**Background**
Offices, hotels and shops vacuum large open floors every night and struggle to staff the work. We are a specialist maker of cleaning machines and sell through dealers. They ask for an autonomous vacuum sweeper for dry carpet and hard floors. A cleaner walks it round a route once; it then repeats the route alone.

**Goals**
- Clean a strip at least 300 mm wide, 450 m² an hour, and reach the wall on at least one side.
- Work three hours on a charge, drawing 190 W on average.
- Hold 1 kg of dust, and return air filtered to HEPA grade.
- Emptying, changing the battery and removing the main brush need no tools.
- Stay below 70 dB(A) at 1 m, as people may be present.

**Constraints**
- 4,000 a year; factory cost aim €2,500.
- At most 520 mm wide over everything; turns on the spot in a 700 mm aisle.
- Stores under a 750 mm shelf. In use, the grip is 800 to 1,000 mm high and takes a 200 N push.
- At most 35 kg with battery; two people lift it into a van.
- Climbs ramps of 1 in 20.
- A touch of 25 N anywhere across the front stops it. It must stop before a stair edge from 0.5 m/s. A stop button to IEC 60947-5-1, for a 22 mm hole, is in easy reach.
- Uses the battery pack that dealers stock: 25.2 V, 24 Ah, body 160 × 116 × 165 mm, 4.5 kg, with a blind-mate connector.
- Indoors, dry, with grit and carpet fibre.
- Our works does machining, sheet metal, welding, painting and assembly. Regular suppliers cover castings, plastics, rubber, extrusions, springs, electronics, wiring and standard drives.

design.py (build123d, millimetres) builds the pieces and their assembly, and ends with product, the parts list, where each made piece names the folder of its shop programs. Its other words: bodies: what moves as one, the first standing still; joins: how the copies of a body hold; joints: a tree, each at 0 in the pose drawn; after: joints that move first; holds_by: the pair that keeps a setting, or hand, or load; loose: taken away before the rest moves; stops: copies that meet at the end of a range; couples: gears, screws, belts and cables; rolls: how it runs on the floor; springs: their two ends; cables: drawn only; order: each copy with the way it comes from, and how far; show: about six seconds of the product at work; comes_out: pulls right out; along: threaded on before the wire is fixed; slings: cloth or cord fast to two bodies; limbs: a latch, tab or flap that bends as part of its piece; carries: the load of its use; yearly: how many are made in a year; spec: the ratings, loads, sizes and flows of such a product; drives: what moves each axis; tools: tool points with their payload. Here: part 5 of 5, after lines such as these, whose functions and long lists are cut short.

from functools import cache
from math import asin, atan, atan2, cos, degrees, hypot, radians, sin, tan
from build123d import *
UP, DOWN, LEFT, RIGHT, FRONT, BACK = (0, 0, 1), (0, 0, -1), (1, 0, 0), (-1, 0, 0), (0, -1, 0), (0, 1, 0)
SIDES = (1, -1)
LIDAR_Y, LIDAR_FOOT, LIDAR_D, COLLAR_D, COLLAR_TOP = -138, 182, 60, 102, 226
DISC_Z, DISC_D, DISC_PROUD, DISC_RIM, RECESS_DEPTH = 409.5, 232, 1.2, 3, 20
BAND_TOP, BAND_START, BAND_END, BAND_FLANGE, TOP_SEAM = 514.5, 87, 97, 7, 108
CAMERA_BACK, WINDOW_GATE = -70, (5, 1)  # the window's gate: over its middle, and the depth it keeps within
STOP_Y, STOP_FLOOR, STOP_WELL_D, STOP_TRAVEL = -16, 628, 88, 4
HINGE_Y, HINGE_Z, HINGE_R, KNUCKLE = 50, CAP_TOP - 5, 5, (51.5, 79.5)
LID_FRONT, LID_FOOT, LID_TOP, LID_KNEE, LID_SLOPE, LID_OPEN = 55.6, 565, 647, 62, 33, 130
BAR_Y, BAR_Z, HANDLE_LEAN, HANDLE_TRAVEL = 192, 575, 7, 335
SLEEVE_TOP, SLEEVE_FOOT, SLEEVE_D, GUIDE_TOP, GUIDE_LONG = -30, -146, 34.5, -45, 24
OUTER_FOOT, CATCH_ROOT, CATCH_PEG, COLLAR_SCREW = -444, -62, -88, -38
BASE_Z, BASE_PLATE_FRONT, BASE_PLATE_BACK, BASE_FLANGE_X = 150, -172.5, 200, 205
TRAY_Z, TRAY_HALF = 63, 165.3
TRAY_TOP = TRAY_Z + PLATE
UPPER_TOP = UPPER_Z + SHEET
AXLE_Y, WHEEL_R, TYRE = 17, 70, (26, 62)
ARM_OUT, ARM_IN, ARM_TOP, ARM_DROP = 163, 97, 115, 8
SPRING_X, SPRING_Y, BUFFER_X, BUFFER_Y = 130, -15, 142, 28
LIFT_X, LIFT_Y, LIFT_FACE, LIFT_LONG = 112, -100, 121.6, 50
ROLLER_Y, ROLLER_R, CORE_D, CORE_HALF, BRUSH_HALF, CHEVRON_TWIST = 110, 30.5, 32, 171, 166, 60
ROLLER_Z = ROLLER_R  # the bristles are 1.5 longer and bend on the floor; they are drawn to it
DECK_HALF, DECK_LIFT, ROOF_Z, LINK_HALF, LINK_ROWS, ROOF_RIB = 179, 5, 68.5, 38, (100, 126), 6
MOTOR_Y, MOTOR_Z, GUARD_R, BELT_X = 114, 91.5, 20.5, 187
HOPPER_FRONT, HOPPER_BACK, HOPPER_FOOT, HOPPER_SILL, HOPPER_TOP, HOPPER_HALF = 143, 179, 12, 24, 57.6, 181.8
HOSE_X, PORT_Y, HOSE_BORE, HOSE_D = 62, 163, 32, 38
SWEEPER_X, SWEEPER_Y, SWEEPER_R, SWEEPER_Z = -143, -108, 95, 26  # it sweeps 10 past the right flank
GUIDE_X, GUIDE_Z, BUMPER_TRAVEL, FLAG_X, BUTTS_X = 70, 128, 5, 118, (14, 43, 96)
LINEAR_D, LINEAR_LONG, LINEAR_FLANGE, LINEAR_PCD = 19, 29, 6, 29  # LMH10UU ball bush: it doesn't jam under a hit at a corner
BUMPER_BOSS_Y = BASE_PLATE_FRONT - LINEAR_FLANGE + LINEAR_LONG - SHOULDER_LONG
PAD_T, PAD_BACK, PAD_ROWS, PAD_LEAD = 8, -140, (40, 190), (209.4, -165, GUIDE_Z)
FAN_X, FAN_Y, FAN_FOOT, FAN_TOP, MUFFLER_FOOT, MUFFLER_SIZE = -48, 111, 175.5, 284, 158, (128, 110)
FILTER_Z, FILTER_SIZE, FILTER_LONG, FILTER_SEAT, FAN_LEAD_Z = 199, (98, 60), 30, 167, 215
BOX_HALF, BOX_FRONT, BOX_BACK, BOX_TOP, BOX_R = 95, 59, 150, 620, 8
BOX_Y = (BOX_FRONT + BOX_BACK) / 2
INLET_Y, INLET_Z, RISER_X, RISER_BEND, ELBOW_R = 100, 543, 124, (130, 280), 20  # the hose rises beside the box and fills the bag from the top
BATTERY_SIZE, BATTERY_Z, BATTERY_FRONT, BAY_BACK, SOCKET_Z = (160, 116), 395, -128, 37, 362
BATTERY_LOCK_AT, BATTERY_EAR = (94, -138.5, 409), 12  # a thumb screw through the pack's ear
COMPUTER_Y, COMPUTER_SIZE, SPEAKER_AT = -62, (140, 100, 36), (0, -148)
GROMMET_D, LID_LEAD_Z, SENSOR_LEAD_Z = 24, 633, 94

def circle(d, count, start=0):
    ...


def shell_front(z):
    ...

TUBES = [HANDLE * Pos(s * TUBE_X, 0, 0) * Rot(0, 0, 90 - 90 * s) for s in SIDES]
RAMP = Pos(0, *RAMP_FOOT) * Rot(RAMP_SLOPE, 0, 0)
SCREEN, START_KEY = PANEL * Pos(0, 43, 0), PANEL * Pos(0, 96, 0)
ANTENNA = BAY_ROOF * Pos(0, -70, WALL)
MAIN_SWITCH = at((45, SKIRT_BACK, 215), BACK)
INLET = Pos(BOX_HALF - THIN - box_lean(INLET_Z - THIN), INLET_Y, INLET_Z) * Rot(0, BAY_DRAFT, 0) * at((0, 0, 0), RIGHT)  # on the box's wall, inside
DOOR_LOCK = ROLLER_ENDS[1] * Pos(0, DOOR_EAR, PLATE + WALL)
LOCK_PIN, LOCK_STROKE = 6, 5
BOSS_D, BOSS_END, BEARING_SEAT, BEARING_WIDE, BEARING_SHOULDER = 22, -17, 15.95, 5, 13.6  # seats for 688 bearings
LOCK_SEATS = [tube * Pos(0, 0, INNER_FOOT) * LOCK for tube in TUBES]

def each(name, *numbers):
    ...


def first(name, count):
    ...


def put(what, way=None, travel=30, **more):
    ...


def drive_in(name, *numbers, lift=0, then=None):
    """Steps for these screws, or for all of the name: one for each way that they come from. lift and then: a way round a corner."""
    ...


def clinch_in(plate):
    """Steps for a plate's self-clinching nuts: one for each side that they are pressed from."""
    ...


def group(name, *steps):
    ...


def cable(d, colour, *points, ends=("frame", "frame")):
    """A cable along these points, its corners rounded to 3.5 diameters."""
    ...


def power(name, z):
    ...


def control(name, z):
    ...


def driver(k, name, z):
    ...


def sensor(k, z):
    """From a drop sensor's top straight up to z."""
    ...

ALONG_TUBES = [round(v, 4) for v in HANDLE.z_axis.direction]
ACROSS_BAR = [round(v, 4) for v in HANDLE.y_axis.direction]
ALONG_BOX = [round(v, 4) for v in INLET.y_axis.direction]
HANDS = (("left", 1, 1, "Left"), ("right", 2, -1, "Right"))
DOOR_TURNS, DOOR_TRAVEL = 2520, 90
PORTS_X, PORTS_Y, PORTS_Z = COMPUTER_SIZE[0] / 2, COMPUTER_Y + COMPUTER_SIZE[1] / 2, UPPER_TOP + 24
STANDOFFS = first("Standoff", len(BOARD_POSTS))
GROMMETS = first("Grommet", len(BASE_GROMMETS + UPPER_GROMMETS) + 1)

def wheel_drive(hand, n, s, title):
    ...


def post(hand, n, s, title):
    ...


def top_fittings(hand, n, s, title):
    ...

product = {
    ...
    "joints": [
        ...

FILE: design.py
        # The roller is changed by hand: thumb screw, door and roller come out to the right, behind the wheel
        {"name": "thumb screw", "type": "screw", "on": "deck", "moves": "thumb screw", "at": list(DOOR_LOCK.position), "axis": RIGHT, "pitch": 0.7, "range": [0, DOOR_TURNS],
         "comes_out": True},
        {"name": "roller door", "type": "slide", "on": "deck", "moves": "roller door", "at": [-DECK_HALF, ROLLER_Y, ROLLER_Z], "axis": RIGHT, "range": [0, DOOR_TRAVEL],
         "comes_out": True, "after": {"thumb screw": DOOR_TURNS}, "holds_by": ["Thumb screw-1", "Roller door-1"]},

        {"name": "idler", "type": "hinge", "on": "roller door", "moves": "idler", "at": [-DECK_HALF - BOSS_END, ROLLER_Y, ROLLER_Z], "axis": LEFT},
        {"name": "roller out", "type": "slide", "on": "roller shaft", "moves": "roller", "at": [0, ROLLER_Y, ROLLER_Z], "axis": RIGHT, "range": [0, 2 * DECK_HALF + 50],
         "comes_out": True, "after": {"thumb screw": DOOR_TURNS, "roller door": DOOR_TRAVEL}, "holds_by": ["Felt seal-2", "Roller cap-2"]},
        {"name": "roller rotor", "type": "hinge", "on": "deck", "moves": "roller rotor", "at": [DECK_HALF, MOTOR_Y, MOTOR_Z], "axis": LEFT},
        {"name": "hopper", "type": "slide", "on": "deck", "moves": "hopper", "at": [0, PORT_Y, HOPPER_TOP], "axis": RIGHT, "range": [0, 2 * HOPPER_HALF + 10],
         "comes_out": True, "holds_by": ["Port seal-1", "Hood-1"]},
        {"name": "sweeper", "type": "hinge", "on": "frame", "moves": "sweeper", "at": [SWEEPER_X, SWEEPER_Y, TRAY_Z], "axis": UP},
        {"name": "fan", "type": "hinge", "on": "frame", "moves": "impeller", "at": [FAN_X, FAN_Y, FAN_FOOT + 50], "axis": UP},
        {"name": "bumper", "type": "slide", "on": "frame", "moves": "bumper", "at": [0, BASE_PLATE_FRONT, GUIDE_Z], "axis": BACK, "range": [0, BUMPER_TRAVEL]},
        {"name": "handle", "type": "slide", "on": "frame", "moves": "handle", "at": [0, BAR_Y, BAR_Z], "axis": ALONG_TUBES, "range": [0, HANDLE_TRAVEL],
         "after": {"left catch": 5, "right catch": 5}, "holds_by": ["Friction ring-1", "Guide tube-1"]},
        *[{"name": f"{hand} lock", "type": "slide", "on": "handle", "moves": f"{hand} lock", "at": list(LOCK_SEATS[n - 1].position), "axis": (s, 0, 0), "range": [0, LOCK_STROKE],
           "after": {"left catch": 5, "right catch": 5, "handle": HANDLE_TRAVEL}, "holds_by": [f"Lock pin-{n}", f"Lock case-{n}"]} for hand, n, s, title in HANDS],
        {"name": "lid", "type": "hinge", "on": "frame", "moves": "lid", "at": [0, HINGE_Y, HINGE_Z], "axis": LEFT, "range": [0, LID_OPEN],
         "holds_by": ["Hinge shaft-1", "Hinge barrel-1"]},
        {"name": "bag", "type": "slide", "on": "frame", "moves": "bag", "at": list(INLET.position), "axis": ALONG_BOX, "range": [0, BOX_TOP - UPPER_TOP],
         "comes_out": True, "after": {"lid": LID_OPEN}, "holds_by": "hand"},
        {"name": "stop button", "type": "slide", "on": "frame", "moves": "button", "at": [0, STOP_Y, STOP_FLOOR], "axis": DOWN, "range": [0, STOP_TRAVEL],
         "holds_by": ["Stop button-1", "Stop switch-1"]},
        {"name": "round cover", "type": "slide", "on": "frame", "moves": "round cover", "at": [0, shell_front(DISC_Z), DISC_Z], "axis": FRONT, "range": [0, 260], "loose": True},
        {"name": "battery screw", "type": "screw", "on": "frame", "moves": "battery screw", "at": BATTERY_LOCK_AT, "axis": FRONT, "pitch": 0.8, "range": [0, 3960],
         "comes_out": True, "after": {"round cover": 260}},
        {"name": "battery", "type": "slide", "on": "frame", "moves": "battery", "at": [0, BAY_BACK, BATTERY_Z], "axis": FRONT, "range": [0, 230],
         "comes_out": True, "after": {"round cover": 260, "battery screw": 3960}, "holds_by": ["Battery screw-1", "Battery-1"]},
    ],
    "limbs": [{"name": f"{hand} catch", "of": f"Catch-{n}", "box": [[10, -15, CATCH_PEG - 12], [30, 15, CATCH_ROOT - 0.5]],
               "at": list((TUBES[n - 1] * Pos(SLEEVE_D / 2 + 1.5, 0, CATCH_ROOT)).position), "axis": [-s * v for v in ACROSS_BAR], "range": [0, 5]} for hand, n, s, title in HANDS],
    "stops": [
        *[stop for hand, n, s, title in HANDS for stop in ({"joint": f"{hand} arm", "at": 0, "between": [f"{title} arm-1", f"Buffer-{n}"]},
                                                           {"joint": f"{hand} arm", "at": ARM_DROP, "between": [f"{title} arm-1", "Nose tray-1"]})],
        {"joint": "deck", "at": 0, "between": ["Deck link-1", "Height screw-1"]}, {"joint": "deck", "at": DECK_LIFT, "between": ["Deck link-1", "Nose tray-1"]},
        {"joint": "bumper", "at": 0, "between": ["Shoulder screw-1", "Linear bush-1"]}, {"joint": "bumper", "at": BUMPER_TRAVEL, "between": ["Bumper-1", "Base plate-1"]},
        {"joint": "handle", "at": 0, "between": ["Sleeve-1", "Guide bush-1"]}, {"joint": "handle", "at": HANDLE_TRAVEL, "between": ["Foot plug-1", "Guide bush-1"]},
        {"joint": "hopper", "at": 0, "between": ["Hopper grip-1", "Plain end plate-1"]}, {"joint": "battery", "at": 0, "between": ["Battery-1", "Battery bay-1"]},
        {"joint": "lid", "at": 0, "between": ["Lid gasket-1", "Bag box-1"]}, {"joint": "lid", "at": LID_OPEN, "between": ["Bag lid-1", "Turret cap-1"]},
        {"joint": "bag", "at": 0, "between": ["Dust bag-1", "Collar holder-1"]},
        {"joint": "roller door", "at": 0, "between": ["Roller door-1", "Plain end plate-1"]}, {"joint": "roller out", "at": 0, "between": ["Roller cap-1", "Roller shaft-1"]},
    ],
    "couples": [{"follows": "roller rotor", "drive": "roller", "between": ["Motor pulley-1", "Roller pulley-1"], "belt": "Belt-1"}],
    "springs": [
        *[{"copy": f"Arm spring-{n}", "from": [f"{hand} arm", [s * SPRING_X, SPRING_Y, ARM_TOP]], "to": ["frame", [s * SPRING_X, SPRING_Y, BASE_Z]]} for hand, n, s, title in HANDS],
        *[{"copy": f"Bumper spring-{n}", "from": ["frame", [s * GUIDE_X, BASE_PLATE_FRONT - LINEAR_FLANGE, GUIDE_Z]], "to": ["bumper", [s * GUIDE_X, BUMPER_BOSS_Y, GUIDE_Z]]}
          for hand, n, s, title in HANDS],
    ],
    "slings": [["Hose-1", "frame", "deck"]],  # the hose only flexes with the deck and never stops it
    "rolls": {"along": FRONT, "wheels": [["left wheel", "Tyre-1"], ["right wheel", "Tyre-2"], ["front castor", "Castor wheel-1"], ["rear castor", "Castor wheel-2"]]},
    "drives": [
        *[{"joint": f"{hand} wheel", "by": [f"Wheel motor-{n}", f"Wheel motor shaft-{n}"], "rated": 3, "peak": 8, "speed": 410} for hand, n, s, title in HANDS],
        {"joint": "roller", "by": ["Roller motor-1", "Roller motor shaft-1"], "rated": 0.35, "peak": 0.7, "speed": 7200},
        {"joint": "sweeper", "by": ["Sweeper motor-1", "Sweeper motor shaft-1"], "rated": 0.12, "peak": 0.4, "speed": 1200},
        {"joint": "fan", "by": ["Fan-1", "Fan rotor-1"], "rated": 0.045, "peak": 0.06, "speed": 108000},
    ],
    "tools": [{"on": "Bag box-1", "at": [0, BOX_Y, BATTERY_Z], "payload_kg": 1}],
    # Rails: battery 25.2 V, through the 30 A fuse on the power board; the main switch feeds the converters and the relay's coil, behind a 4 A fuse.
    #   Motor rail 25.2 V, 11 A rated and 20 A peak, precharged, behind the relay: left, right and roller driver (limited to 5 A, a 7 A fuse and a d 5 lead each;
    #   phases, Hall sensors and encoder in one d 6 lead out), fan (4.5 A and its speed signal, 7 A fuse, d 5), sweeper (switched by the control board; a resettable 0.25 A fuse opens when it stalls).
    #   12 V, 3 A: computer, lidar, light strips, lift switches, and the drivers' logic while the relay is open.
    #   5 V, 1 A: control board, five drop sensors, bumper switches, contact pads and the stop latch. Each pad's wires join its bumper switch's lead; its end resistor shows a broken wire.
    #   Stop button: one contact opens the relay's coil; the other clears the latch, which also opens the coil and breaks the drivers' bridges. The control board reads both
    #   that contact and the motor rail by the safety lead, and sets the latch again only after the start key.
    #   The pack's gauge and thermistor reach the control board by their own lead. Cleaning takes 190 W (fan 85, roller 30, wheels 30, the rest 45): 3 hours of 605 Wh.
    #   The computer feeds lidar, cameras, touchscreen and speaker, and talks to the control board by CAN. There are no brakes: the drivers short the windings.
    "cables": [
        *[cable(4.5, colour, (s * 5, 44, SOCKET_Z - 13), (s * 5, 44, 324), *[(x + s * 3.6, y, z) for x, y, z in power("battery", 324)[::-1]]) for s, colour in ((1, "red"), (-1, "black"))],
        cable(3, "blue", (14, 44, SOCKET_Z - 13), (14, 44, 328.5), *control("battery", 328.5)[::-1]),
        cable(4, "yellow", *power("safety", 328.5), *control("safety", 328.5)[::-1]),
        cable(6, "red", tuple((MAIN_SWITCH * Pos(0, 0, -17)).position), (MAIN_SWITCH.position.X, 46, 222), (-131, 28, 230), (-131, 28, 345), *power("switch", 345)[::-1]),
        cable(5, "red", *power("left", 326), (-120, -124, 326), *driver(0, "supply", 326)[::-1]),
        cable(5, "red", *power("right", 332), *driver(1, "supply", 332)[::-1]),
        cable(5, "red", *power("roller", 326), (-138, 29, 326), (-138, 29, 206), (152, 46, 206), (152, 150, 204), *driver(2, "supply", 204)[::-1]),
        cable(5, "red", *power("fan", 334), (-139, 22, 334), (-139, 22, FAN_LEAD_Z), (FAN_X, 22, FAN_LEAD_Z), (FAN_X, FAN_Y - 31, FAN_LEAD_Z)),
        *[cable(6, "black", *driver(n - 1, "motor", 342), (s * 131, 20, 342), (s * 131, 20, 200), (s * 62, -16, 192), (s * 60, -20, 110), (s * 56, AXLE_Y - 13.4, WHEEL_R + 13.4),
                ends=("frame", f"{hand} arm")) for hand, n, s, title in HANDS],
        cable(6, "black", *driver(2, "motor", 194), (132, 90, 194), (132, 86, 119), (130, MOTOR_Y - 14.8, MOTOR_Z + 14.8), ends=("frame", "deck")),
        cable(4, "grey", *control("left", 318), *driver(0, "signal", 318)[::-1]),
        cable(4, "grey", *control("right", 320), (98, -146, 320), *driver(1, "signal", 320)[::-1]),
        cable(4, "grey", *control("roller", 316), (138, 29, 316), (138, 29, 184), *driver(2, "signal", 184)[::-1]),
        cable(5, "grey", *power("control", 318), (-96, -125, 318), (95, -125, 318), *control("power", 318)[::-1]),
        cable(4, "red", *power("computer", PORTS_Z), (-PORTS_X, -70, PORTS_Z)),
        cable(4, "grey", *control("computer", PORTS_Z), (PORTS_X, -70, PORTS_Z)),
        cable(5, "blue", (0, LIDAR_Y + LIDAR_D / 2, 198), (0, 36, 198), (0, 36, PORTS_Z), (0, PORTS_Y, PORTS_Z)),
        *[cable(d, "black", *start, (x, y, start[-1][2]), (x, y, PORTS_Z), (port, y, PORTS_Z), (port, PORTS_Y, PORTS_Z), ends=(body, "frame"))
          for d, body, start, x, y, port in (
              (4, "frame", [(0, CAMERA_BACK, 589), (0, -44, 589), (0, -44, 492)], 100, 12, 52),
              (3, "frame", [(0, -78, 557.5), (0, -78, 543), (14, -42, 543), (14, -42, 484)], 94, 2, 60),
              (4, "lid", [(0, 72.5, LID_LEAD_Z), (0, 46, LID_LEAD_Z), (0, 32, LID_LEAD_Z - 16), (0, 5, LID_LEAD_Z - 16), (0, 5, 476)], -100, 12, -52),
              (2, "frame", [tuple((ANTENNA * Pos(-48, 0, 1)).position), (-70, -33, 464)], -94, 0, -60))],
        cable(4, "yellow", (0, STOP_Y, STOP_FLOOR - 42), (0, STOP_Y, 500), (-150, -60, 500), (-150, -60, 350), *power("stop", 350)[::-1]),
        cable(2, "grey", *[tuple((place * Pos(0, v, -depth)).position) for place, v, depth in ((START_KEY, 0, 0), (START_KEY, 0, 15), (SCREEN, 17, 15), (SCREEN, 17, 6))], ends=("lid", "lid")),
        cable(3, "white", (100, -104.8, BAND_TOP - 4), (100, -104.8, 494), (160, -40, 494), (160, -40, 338), *control("left light", 338)[::-1]),
        cable(3, "white", (-100, -104.8, BAND_TOP - 4), (-100, -104.8, 494), (-90, -60, 470), (160, -54, 470), (160, -54, 338), *control("right light", 338)[::-1]),
        cable(3, "grey", (LIFT_X, LIFT_Y, LIFT_FACE + LIFT_LONG), (LIFT_X, LIFT_Y, 192), (131, 29, 192), (131, 29, 312), *control("left lift", 312)[::-1]),
        cable(3, "grey", (-LIFT_X, LIFT_Y, LIFT_FACE + LIFT_LONG), (-LIFT_X, LIFT_Y, 197), (-90, -30, 197), (-90, -30, 244), (50, 30, 244), (50, 30, 320), (130, 4, 320),
              *control("right lift", 320)[::-1]),
        cable(3, "grey", (FLAG_X + 4.5, -178, GUIDE_Z + 3.5), (FLAG_X + 4.5, -178, 180), (140, 23, 180), (140, 23, 326), *control("left bumper", 326)[::-1]),
        cable(3, "grey", (4.5 - FLAG_X, -178, GUIDE_Z + 3.5), (4.5 - FLAG_X, -178, 192), (-48, -96, 192), (46, 27, 192), (46, 27, 326), (116, 0, 326),
              *control("right bumper", 326)[::-1]),
        *[cable(2, "grey", (s * PAD_LEAD[0], *PAD_LEAD[1:]), (s * 200, *PAD_LEAD[1:]), (s * (FLAG_X + 6.5), -180, GUIDE_Z)) for s in SIDES],
        cable(3, "grey", *sensor(0, 98), (95, -145, 98), (95, -145, 186), (137, 18, 186), (137, 18, 330), *control("left drop", 330)[::-1]),
        cable(3, "grey", *sensor(1, 98), (-92, -148, 98), (-92, -148, 178), (-46, -103, 178), (52, 25, 178), (52, 25, 323), (112, -4, 323),
              *control("right drop", 323)[::-1]),
        cable(3, "grey", *sensor(2, 104), (100, -148, 104), (100, -148, 174), (96, -90, 174), (135.5, 24.5, 174), (135.5, 24.5, 334), *control("left edge", 334)[::-1]),
        cable(3, "grey", *sensor(3, 104), (-99, -149, 104), (-99, -149, 185), (-52, -104, 185), (44.5, 31.5, 185), (44.5, 31.5, 314), (104, -8, 314),
              *control("right edge", 314)[::-1]),
        cable(3, "red", (SWEEPER_X, SWEEPER_Y, TRAY_TOP + 58), (SWEEPER_X, SWEEPER_Y, 136), (-98, -142, 136), (-98, -142, 204), (-48, -92, 204), (54, 31, 204), (54, 31, 317),
              (88, -2, 317), *control("sweeper", 317)[::-1]),
        cable(3, "grey", *sensor(4, SENSOR_LEAD_Z), (-50, 186, SENSOR_LEAD_Z), (-66, 182, 126), (-140, 150, 126), (-140, 150, 256),
              (-140, 40, 256), (48, 35, 256), (48, 35, 329), (130, 12, 329), *control("rear drop", 333)[::-1]),
        cable(3, "grey", (SPEAKER_AT[0], SPEAKER_AT[1] + 11, UPPER_TOP + 14), (SPEAKER_AT[0], COMPUTER_Y - COMPUTER_SIZE[1] / 2, UPPER_TOP + 14)),
    ],
    "order": [
        *[step for hand in HANDS for step in wheel_drive(*hand) + post(*hand) + top_fittings(*hand)],
        group("roller", put("Roller core-1"), *[put(f"Bristle strip-{n}", (0, u / 2, v / 2)) for n, (u, v) in enumerate(circle(4, 4, CHEVRON_TWIST / 2), 1)],
              put("Roller cap-1", LEFT, 35), put("Roller cap-2", RIGHT, 35)),
        # The inboard bearing is pressed on the bare shaft; the outboard one goes on last, by both rings, with the shaft's head on the anvil
        group("roller shaft", put("Roller shaft-1"), put(["Roller bearing inner-2", "Roller bearing outer-2"], LEFT, 40)),
        group("left end", put("Bearing holder-1"), put("Felt seal-1", RIGHT), put("@roller shaft", RIGHT, 45), put(["Roller bearing inner-1", "Roller bearing outer-1"], LEFT),
              put("Drive pin-1", BACK), put("Motor end plate-1", LEFT), *drive_in("Holder screw")),
        group("right end", put("Plain end plate-1"), *clinch_in("Plain end plate-1")),
        group("idler", put("Idler pin-1"), put(["Roller bearing inner-3", "Roller bearing outer-3"], RIGHT, 10)),
        group("roller door", put("Roller door-1"), put("Felt seal-2", LEFT), put("@idler", LEFT, 10)),
        group("ramp", put("Dust ramp-1"), put("Dust lip-1", [round(v, 4) for v in RAMP.z_axis.direction])),
        group("deck", put("Hood-1"), put("Hose spigot-1", UP), put("Deck link-1", UP), *drive_in("Link screw"), put("Bush-5", LEFT), put("Bush-6", RIGHT),
              put("@right end", RIGHT), *drive_in("Hood screw", 4, 5, 6), put("@ramp", LEFT),
              put("@left end", LEFT, 40), *drive_in("Hood screw", 1, 2, 3),
              put(["Roller motor-1", "Roller motor shaft-1"], RIGHT, 25), *drive_in("Motor screw"), put(["Roller pulley-1", "Motor pulley-1"], LEFT),
              put(first("Set screw", 2), BACK, 8), put("Belt-1", in_place="wound"),  # it is slipped over the pulleys and tensioned by the motor
              put("Belt guard-1", LEFT), *drive_in("Guard screw")),
        group("brush", put("Sweeper hub-1"), put("Sweeper bristles-1", DOWN)),
        # Arms and deck are threaded on their shaft in the open tray, before any spring is loaded
        group("running gear", put("Nose tray-1"), *clinch_in("Nose tray-1"), put(["Castor plate-1", "Castor fork-1", "Castor wheel-1"], DOWN), *drive_in("Castor screw", 1, 2, 3, 4),
              put(["Sweeper motor-1", "Sweeper motor shaft-1"], UP, 50), *drive_in("Sweeper screw"), put(first("Drop sensor", 4), UP), *drive_in("Sensor screw", *range(1, 9)),
              put("@left drive", BACK, 100), put("@right drive", BACK, 100), put("@deck", BACK, 160), put("Pivot shaft-1", LEFT, 350), put(first("E-clip", 2), DOWN, 15),
              put(first("Spacer", 2), UP), put(first("Arm spring", 2), UP)),
        group("tail", put("Castor bracket-1"), *clinch_in("Castor bracket-1"), put(["Castor plate-2", "Castor fork-2", "Castor wheel-2"], DOWN), *drive_in("Castor screw", 5, 6, 7, 8),
              put(GROMMETS[-1], BACK, 10), put("Drop sensor-5", UP), *drive_in("Sensor screw", 9, 10), put("Tail cover-1", UP, 40), *drive_in("Tail screw")),
        group("bumper", put("Bumper-1"), put(first("Insert", 2), BACK)),
        *[group(f"{hand} switch", put(f"Lift switch-{n}"), put(f"Lift switch nut-{n}", UP, 25)) for hand, n, s, title in HANDS],
        group("lidar", put("Lidar stand-1"), put("Lidar-1", UP), *drive_in("Lidar screw")),
        group("fan", put(["Fan-1", "Fan rotor-1"]), put(first("Fan mount", 3), DOWN, 10), put("Fan gasket-1", UP)),
        group("muffler", put("Muffler-1"), put("Filter gasket-1", BACK, 40), put("Lead grommet-1", FRONT, 8), put("@fan", UP, 130), *drive_in("Mount screw")),
        group("upper deck", put("Upper deck-1"), *clinch_in("Upper deck-1"), put(STANDOFFS[:-4], DOWN, 15), put(GROMMETS[6:-1], UP), put("Muffler gasket-1", DOWN),
              put(["Computer-1", "Speaker-1"], UP), *drive_in("Computer screw"), *drive_in("Speaker screw")),
        group("bay", put("Bulkhead-1"), *clinch_in("Bulkhead-1"), put("Battery socket-1", FRONT), *drive_in("Socket screw"), put("Battery bay-1", FRONT),
              *drive_in("Bay screw"), put("Battery insert-1", FRONT, 12), put("Antenna-1", UP), put(first("Rubber pad", 2), path=[[0, 0, -5], [0, -60, 0]])),
        group("skirt", put("Rear skirt-1"), put("Main switch-1", BACK)),
        group("cameras", put("Camera carrier-1"), put(["Depth camera-1", "Code camera-1"], FRONT), *drive_in("Camera screw")),
        group("turret", put("Turret-1"), put("Window bezel-1", FRONT), put("Camera window-1", FRONT), put("@cameras", BACK, 60), *drive_in("Carrier screw")),
        group("lid", put("Bag lid-1"), put(["Touchscreen-1", "Start key-1"], UP), put("Lid liner-1", DOWN), *drive_in("Liner screw"), put("Lid gasket-1", DOWN)),
        group("cap", put("Turret cap-1"), put(["Stop switch-1", "Stop button-1"], UP, 70), put("Stop switch nut-1", DOWN, 45), put("@lid", BACK),
              *[put([f"Hinge shaft-{n}", f"Hinge barrel-{n}"], (s, 0, 0), 50) for hand, n, s, title in HANDS]),
        group("top", put("Top cover-1"), put("@left light", DOWN), put("@right light", DOWN), *drive_in("Band screw"), put(each("Screw plug", 5, 6), UP),
              put("@turret", UP, 120), put("@left grab", UP, 40), put("@right grab", UP, 40), put(first("End washer", 2), DOWN, 110),
              *drive_in("End bolt"), put("@cap", UP, 100), *drive_in("Cap screw")),
        group("hopper", put("Hopper-1"), put("Hopper lid-1", UP), put("Port seal-1", UP), put("Hopper grip-1", RIGHT)),
        group("bag box", put("Bag box-1"), put("Collar holder-1", path=[[-8, 0, 0], [0, 0, 110]])),
        group("round cover", put("Round cover-1"), put(first("Magnet", 4), BACK)),
        *[group(f"{hand} side", put(f"{title} panel-1"), put(f"{title} contact pad-1", (s, 0, 0))) for hand, n, s, title in HANDS],
        put("Base plate-1"), *clinch_in("Base plate-1"), put(STANDOFFS[-4:], DOWN, 15), put(GROMMETS[:6], UP), put("Driver board-3", UP), *drive_in("Board screw", 17, 18, 19, 20),
        put(first("Linear bush", 2) + first("Bumper switch", 2), FRONT), *drive_in("Linear bush screw"), put(first("Linear bush nut", 4), BACK, 8),
        *drive_in("Switch screw"), put(first("Buffer", 2), DOWN, 10), *drive_in("Spring pilot", 3, 4), put("@left switch", UP, 40), put("@right switch", UP, 40), put(each("Lift switch nut", 3, 4), DOWN),
        put(first("Bumper spring", 2), FRONT), put("@bumper", FRONT, 80), put(first("Shoulder screw", 2), path=[[0, 65, 0], [0, 0, -140]]),
        put("@running gear", DOWN, 150), *drive_in("Tray screw"), *drive_in("Height screw"), put("Height lock nut-1", UP, 15),
        put("@tail", path=[[0, 0, -24], [0, 60, 0]]), *drive_in("Bracket screw"),
        put("@left post", UP, 60), put("@right post", UP, 60), *drive_in("Post screw"),
        put("@lidar", UP, 70), *drive_in("Stand screw"),
        put("Lidar deck-1", UP, 130), *drive_in("Lidar deck screw"), put(first("Screw plug", 4), UP),
        put("@muffler", UP, 140), *drive_in("Muffler screw"), put("Hose-1", UP, 30),
        put("@upper deck", path=[[0, 0, 12], [0, -260, 0]]), *drive_in("Upper deck screw"), put("@bay", path=[[0, 0, 10], [0, -200, 0]]), *drive_in("Bulkhead screw"),
        put(["Power board-1", "Control board-1", *first("Driver board", 2)], UP), *drive_in("Board screw", *range(1, 17)),
        put("@bag box", path=[[-12, 0, 0], [0, 0, 280]]), *drive_in("Box screw"), put("Motor filter-1", path=[[0, 0, 190], [-5, 0, 0], [0, 0, 140]]), put("Dust bag-1", ALONG_BOX, 320),
        put(first("Tube gaiter", 2), ALONG_TUBES, 320), put("Rear cover-1", path=[[0, 5, 0], [310 * v for v in ALONG_TUBES]]), *drive_in("Rear cover screw"),
        put("@skirt", BACK, 60), *drive_in("Skirt screw"), *drive_in("Duct screw"), put("Filter-1", BACK, 50), put("Filter door-1", BACK), *drive_in("Door screw"),
        put("@top", UP, 130), *drive_in("Foot bolt", lift=40, then=[0, -260, 0]), *drive_in("Top screw", lift=40, then=[0, -380, 0]),
        put("Shell-1", FRONT, 380), *drive_in("Shell screw"), put("@left side", LEFT, 80), put("@right side", RIGHT, 80), *drive_in("Panel screw"),
        put(first("Sleeve", 2), ALONG_TUBES, 170), put(first("Sleeve pin", 2), ACROSS_BAR), put("Catch-1", LEFT, 10), put("Catch-2", RIGHT, 10),
        put("Crossbar front-1", path=[[0, -12 * ACROSS_BAR[1], -12 * ACROSS_BAR[2]], [0, 60 * ALONG_TUBES[1], 60 * ALONG_TUBES[2]]]),
        put(first("End button", 2), ACROSS_BAR), put("Crossbar rear-1", ACROSS_BAR), *drive_in("Tube screw"), *drive_in("Crossbar screw"),
        put("Warning label-1", ACROSS_BAR),
        put("@brush", DOWN), *drive_in("Brush screw"), put("@roller", RIGHT, 410), put("@roller door", RIGHT, DOOR_TRAVEL), put("Thumb screw-1", RIGHT, 12),
        put("@hopper", RIGHT, 380), put("Battery-1", FRONT, 240), put("Battery screw-1", FRONT),
        put("@round cover", FRONT, 80), put("Sign clip-1", UP, 40), put("Sign-1", UP, 30),
    ],
    "show": [
        {"move": {"left catch": 5, "right catch": 5}, "seconds": 0.2},
        {"move": {"handle": HANDLE_TRAVEL}, "seconds": 0.8},
        {"move": {"left lock": LOCK_STROKE, "right lock": LOCK_STROKE}, "seconds": 0.1},
        {"move": {"roll": 250}, "seconds": 0.8},
        {"move": {"left lock": 0, "right lock": 0}, "seconds": 0.1},
        {"move": {"handle": 0}, "seconds": 0.8},
        {"move": {"left catch": 0, "right catch": 0}, "light": True, "seconds": 0.2},
        {"move": {"roll": 1000, "roller": 2160, "sweeper": 720, "fan": 3600}, "seconds": 2, "steady": True},
        {"move": {"bumper": BUMPER_TRAVEL}, "seconds": 0.2},
        {"move": {"bumper": 0, "roll": 850}, "seconds": 0.5},
        {"move": {"lid": LID_OPEN}, "seconds": 0.8},
    ],
    "carries": [{"on": ["Bag box-1"], "newtons": 10}],
    "spec": {"size": [457, 474, None], "grams": 30000, "volts": 25.2, "watts": 190, "run_hours": 3,
             "flows": [{"of": "air", "in": [HOSE_X, PORT_Y, HOPPER_TOP - 5], "out": [BOX_HALF - 25, INLET_Y, INLET_Z], "bore": 26}],
             "loads": [{"on": "Crossbar rear-1", "newtons": 200, "way": FRONT}]},
}
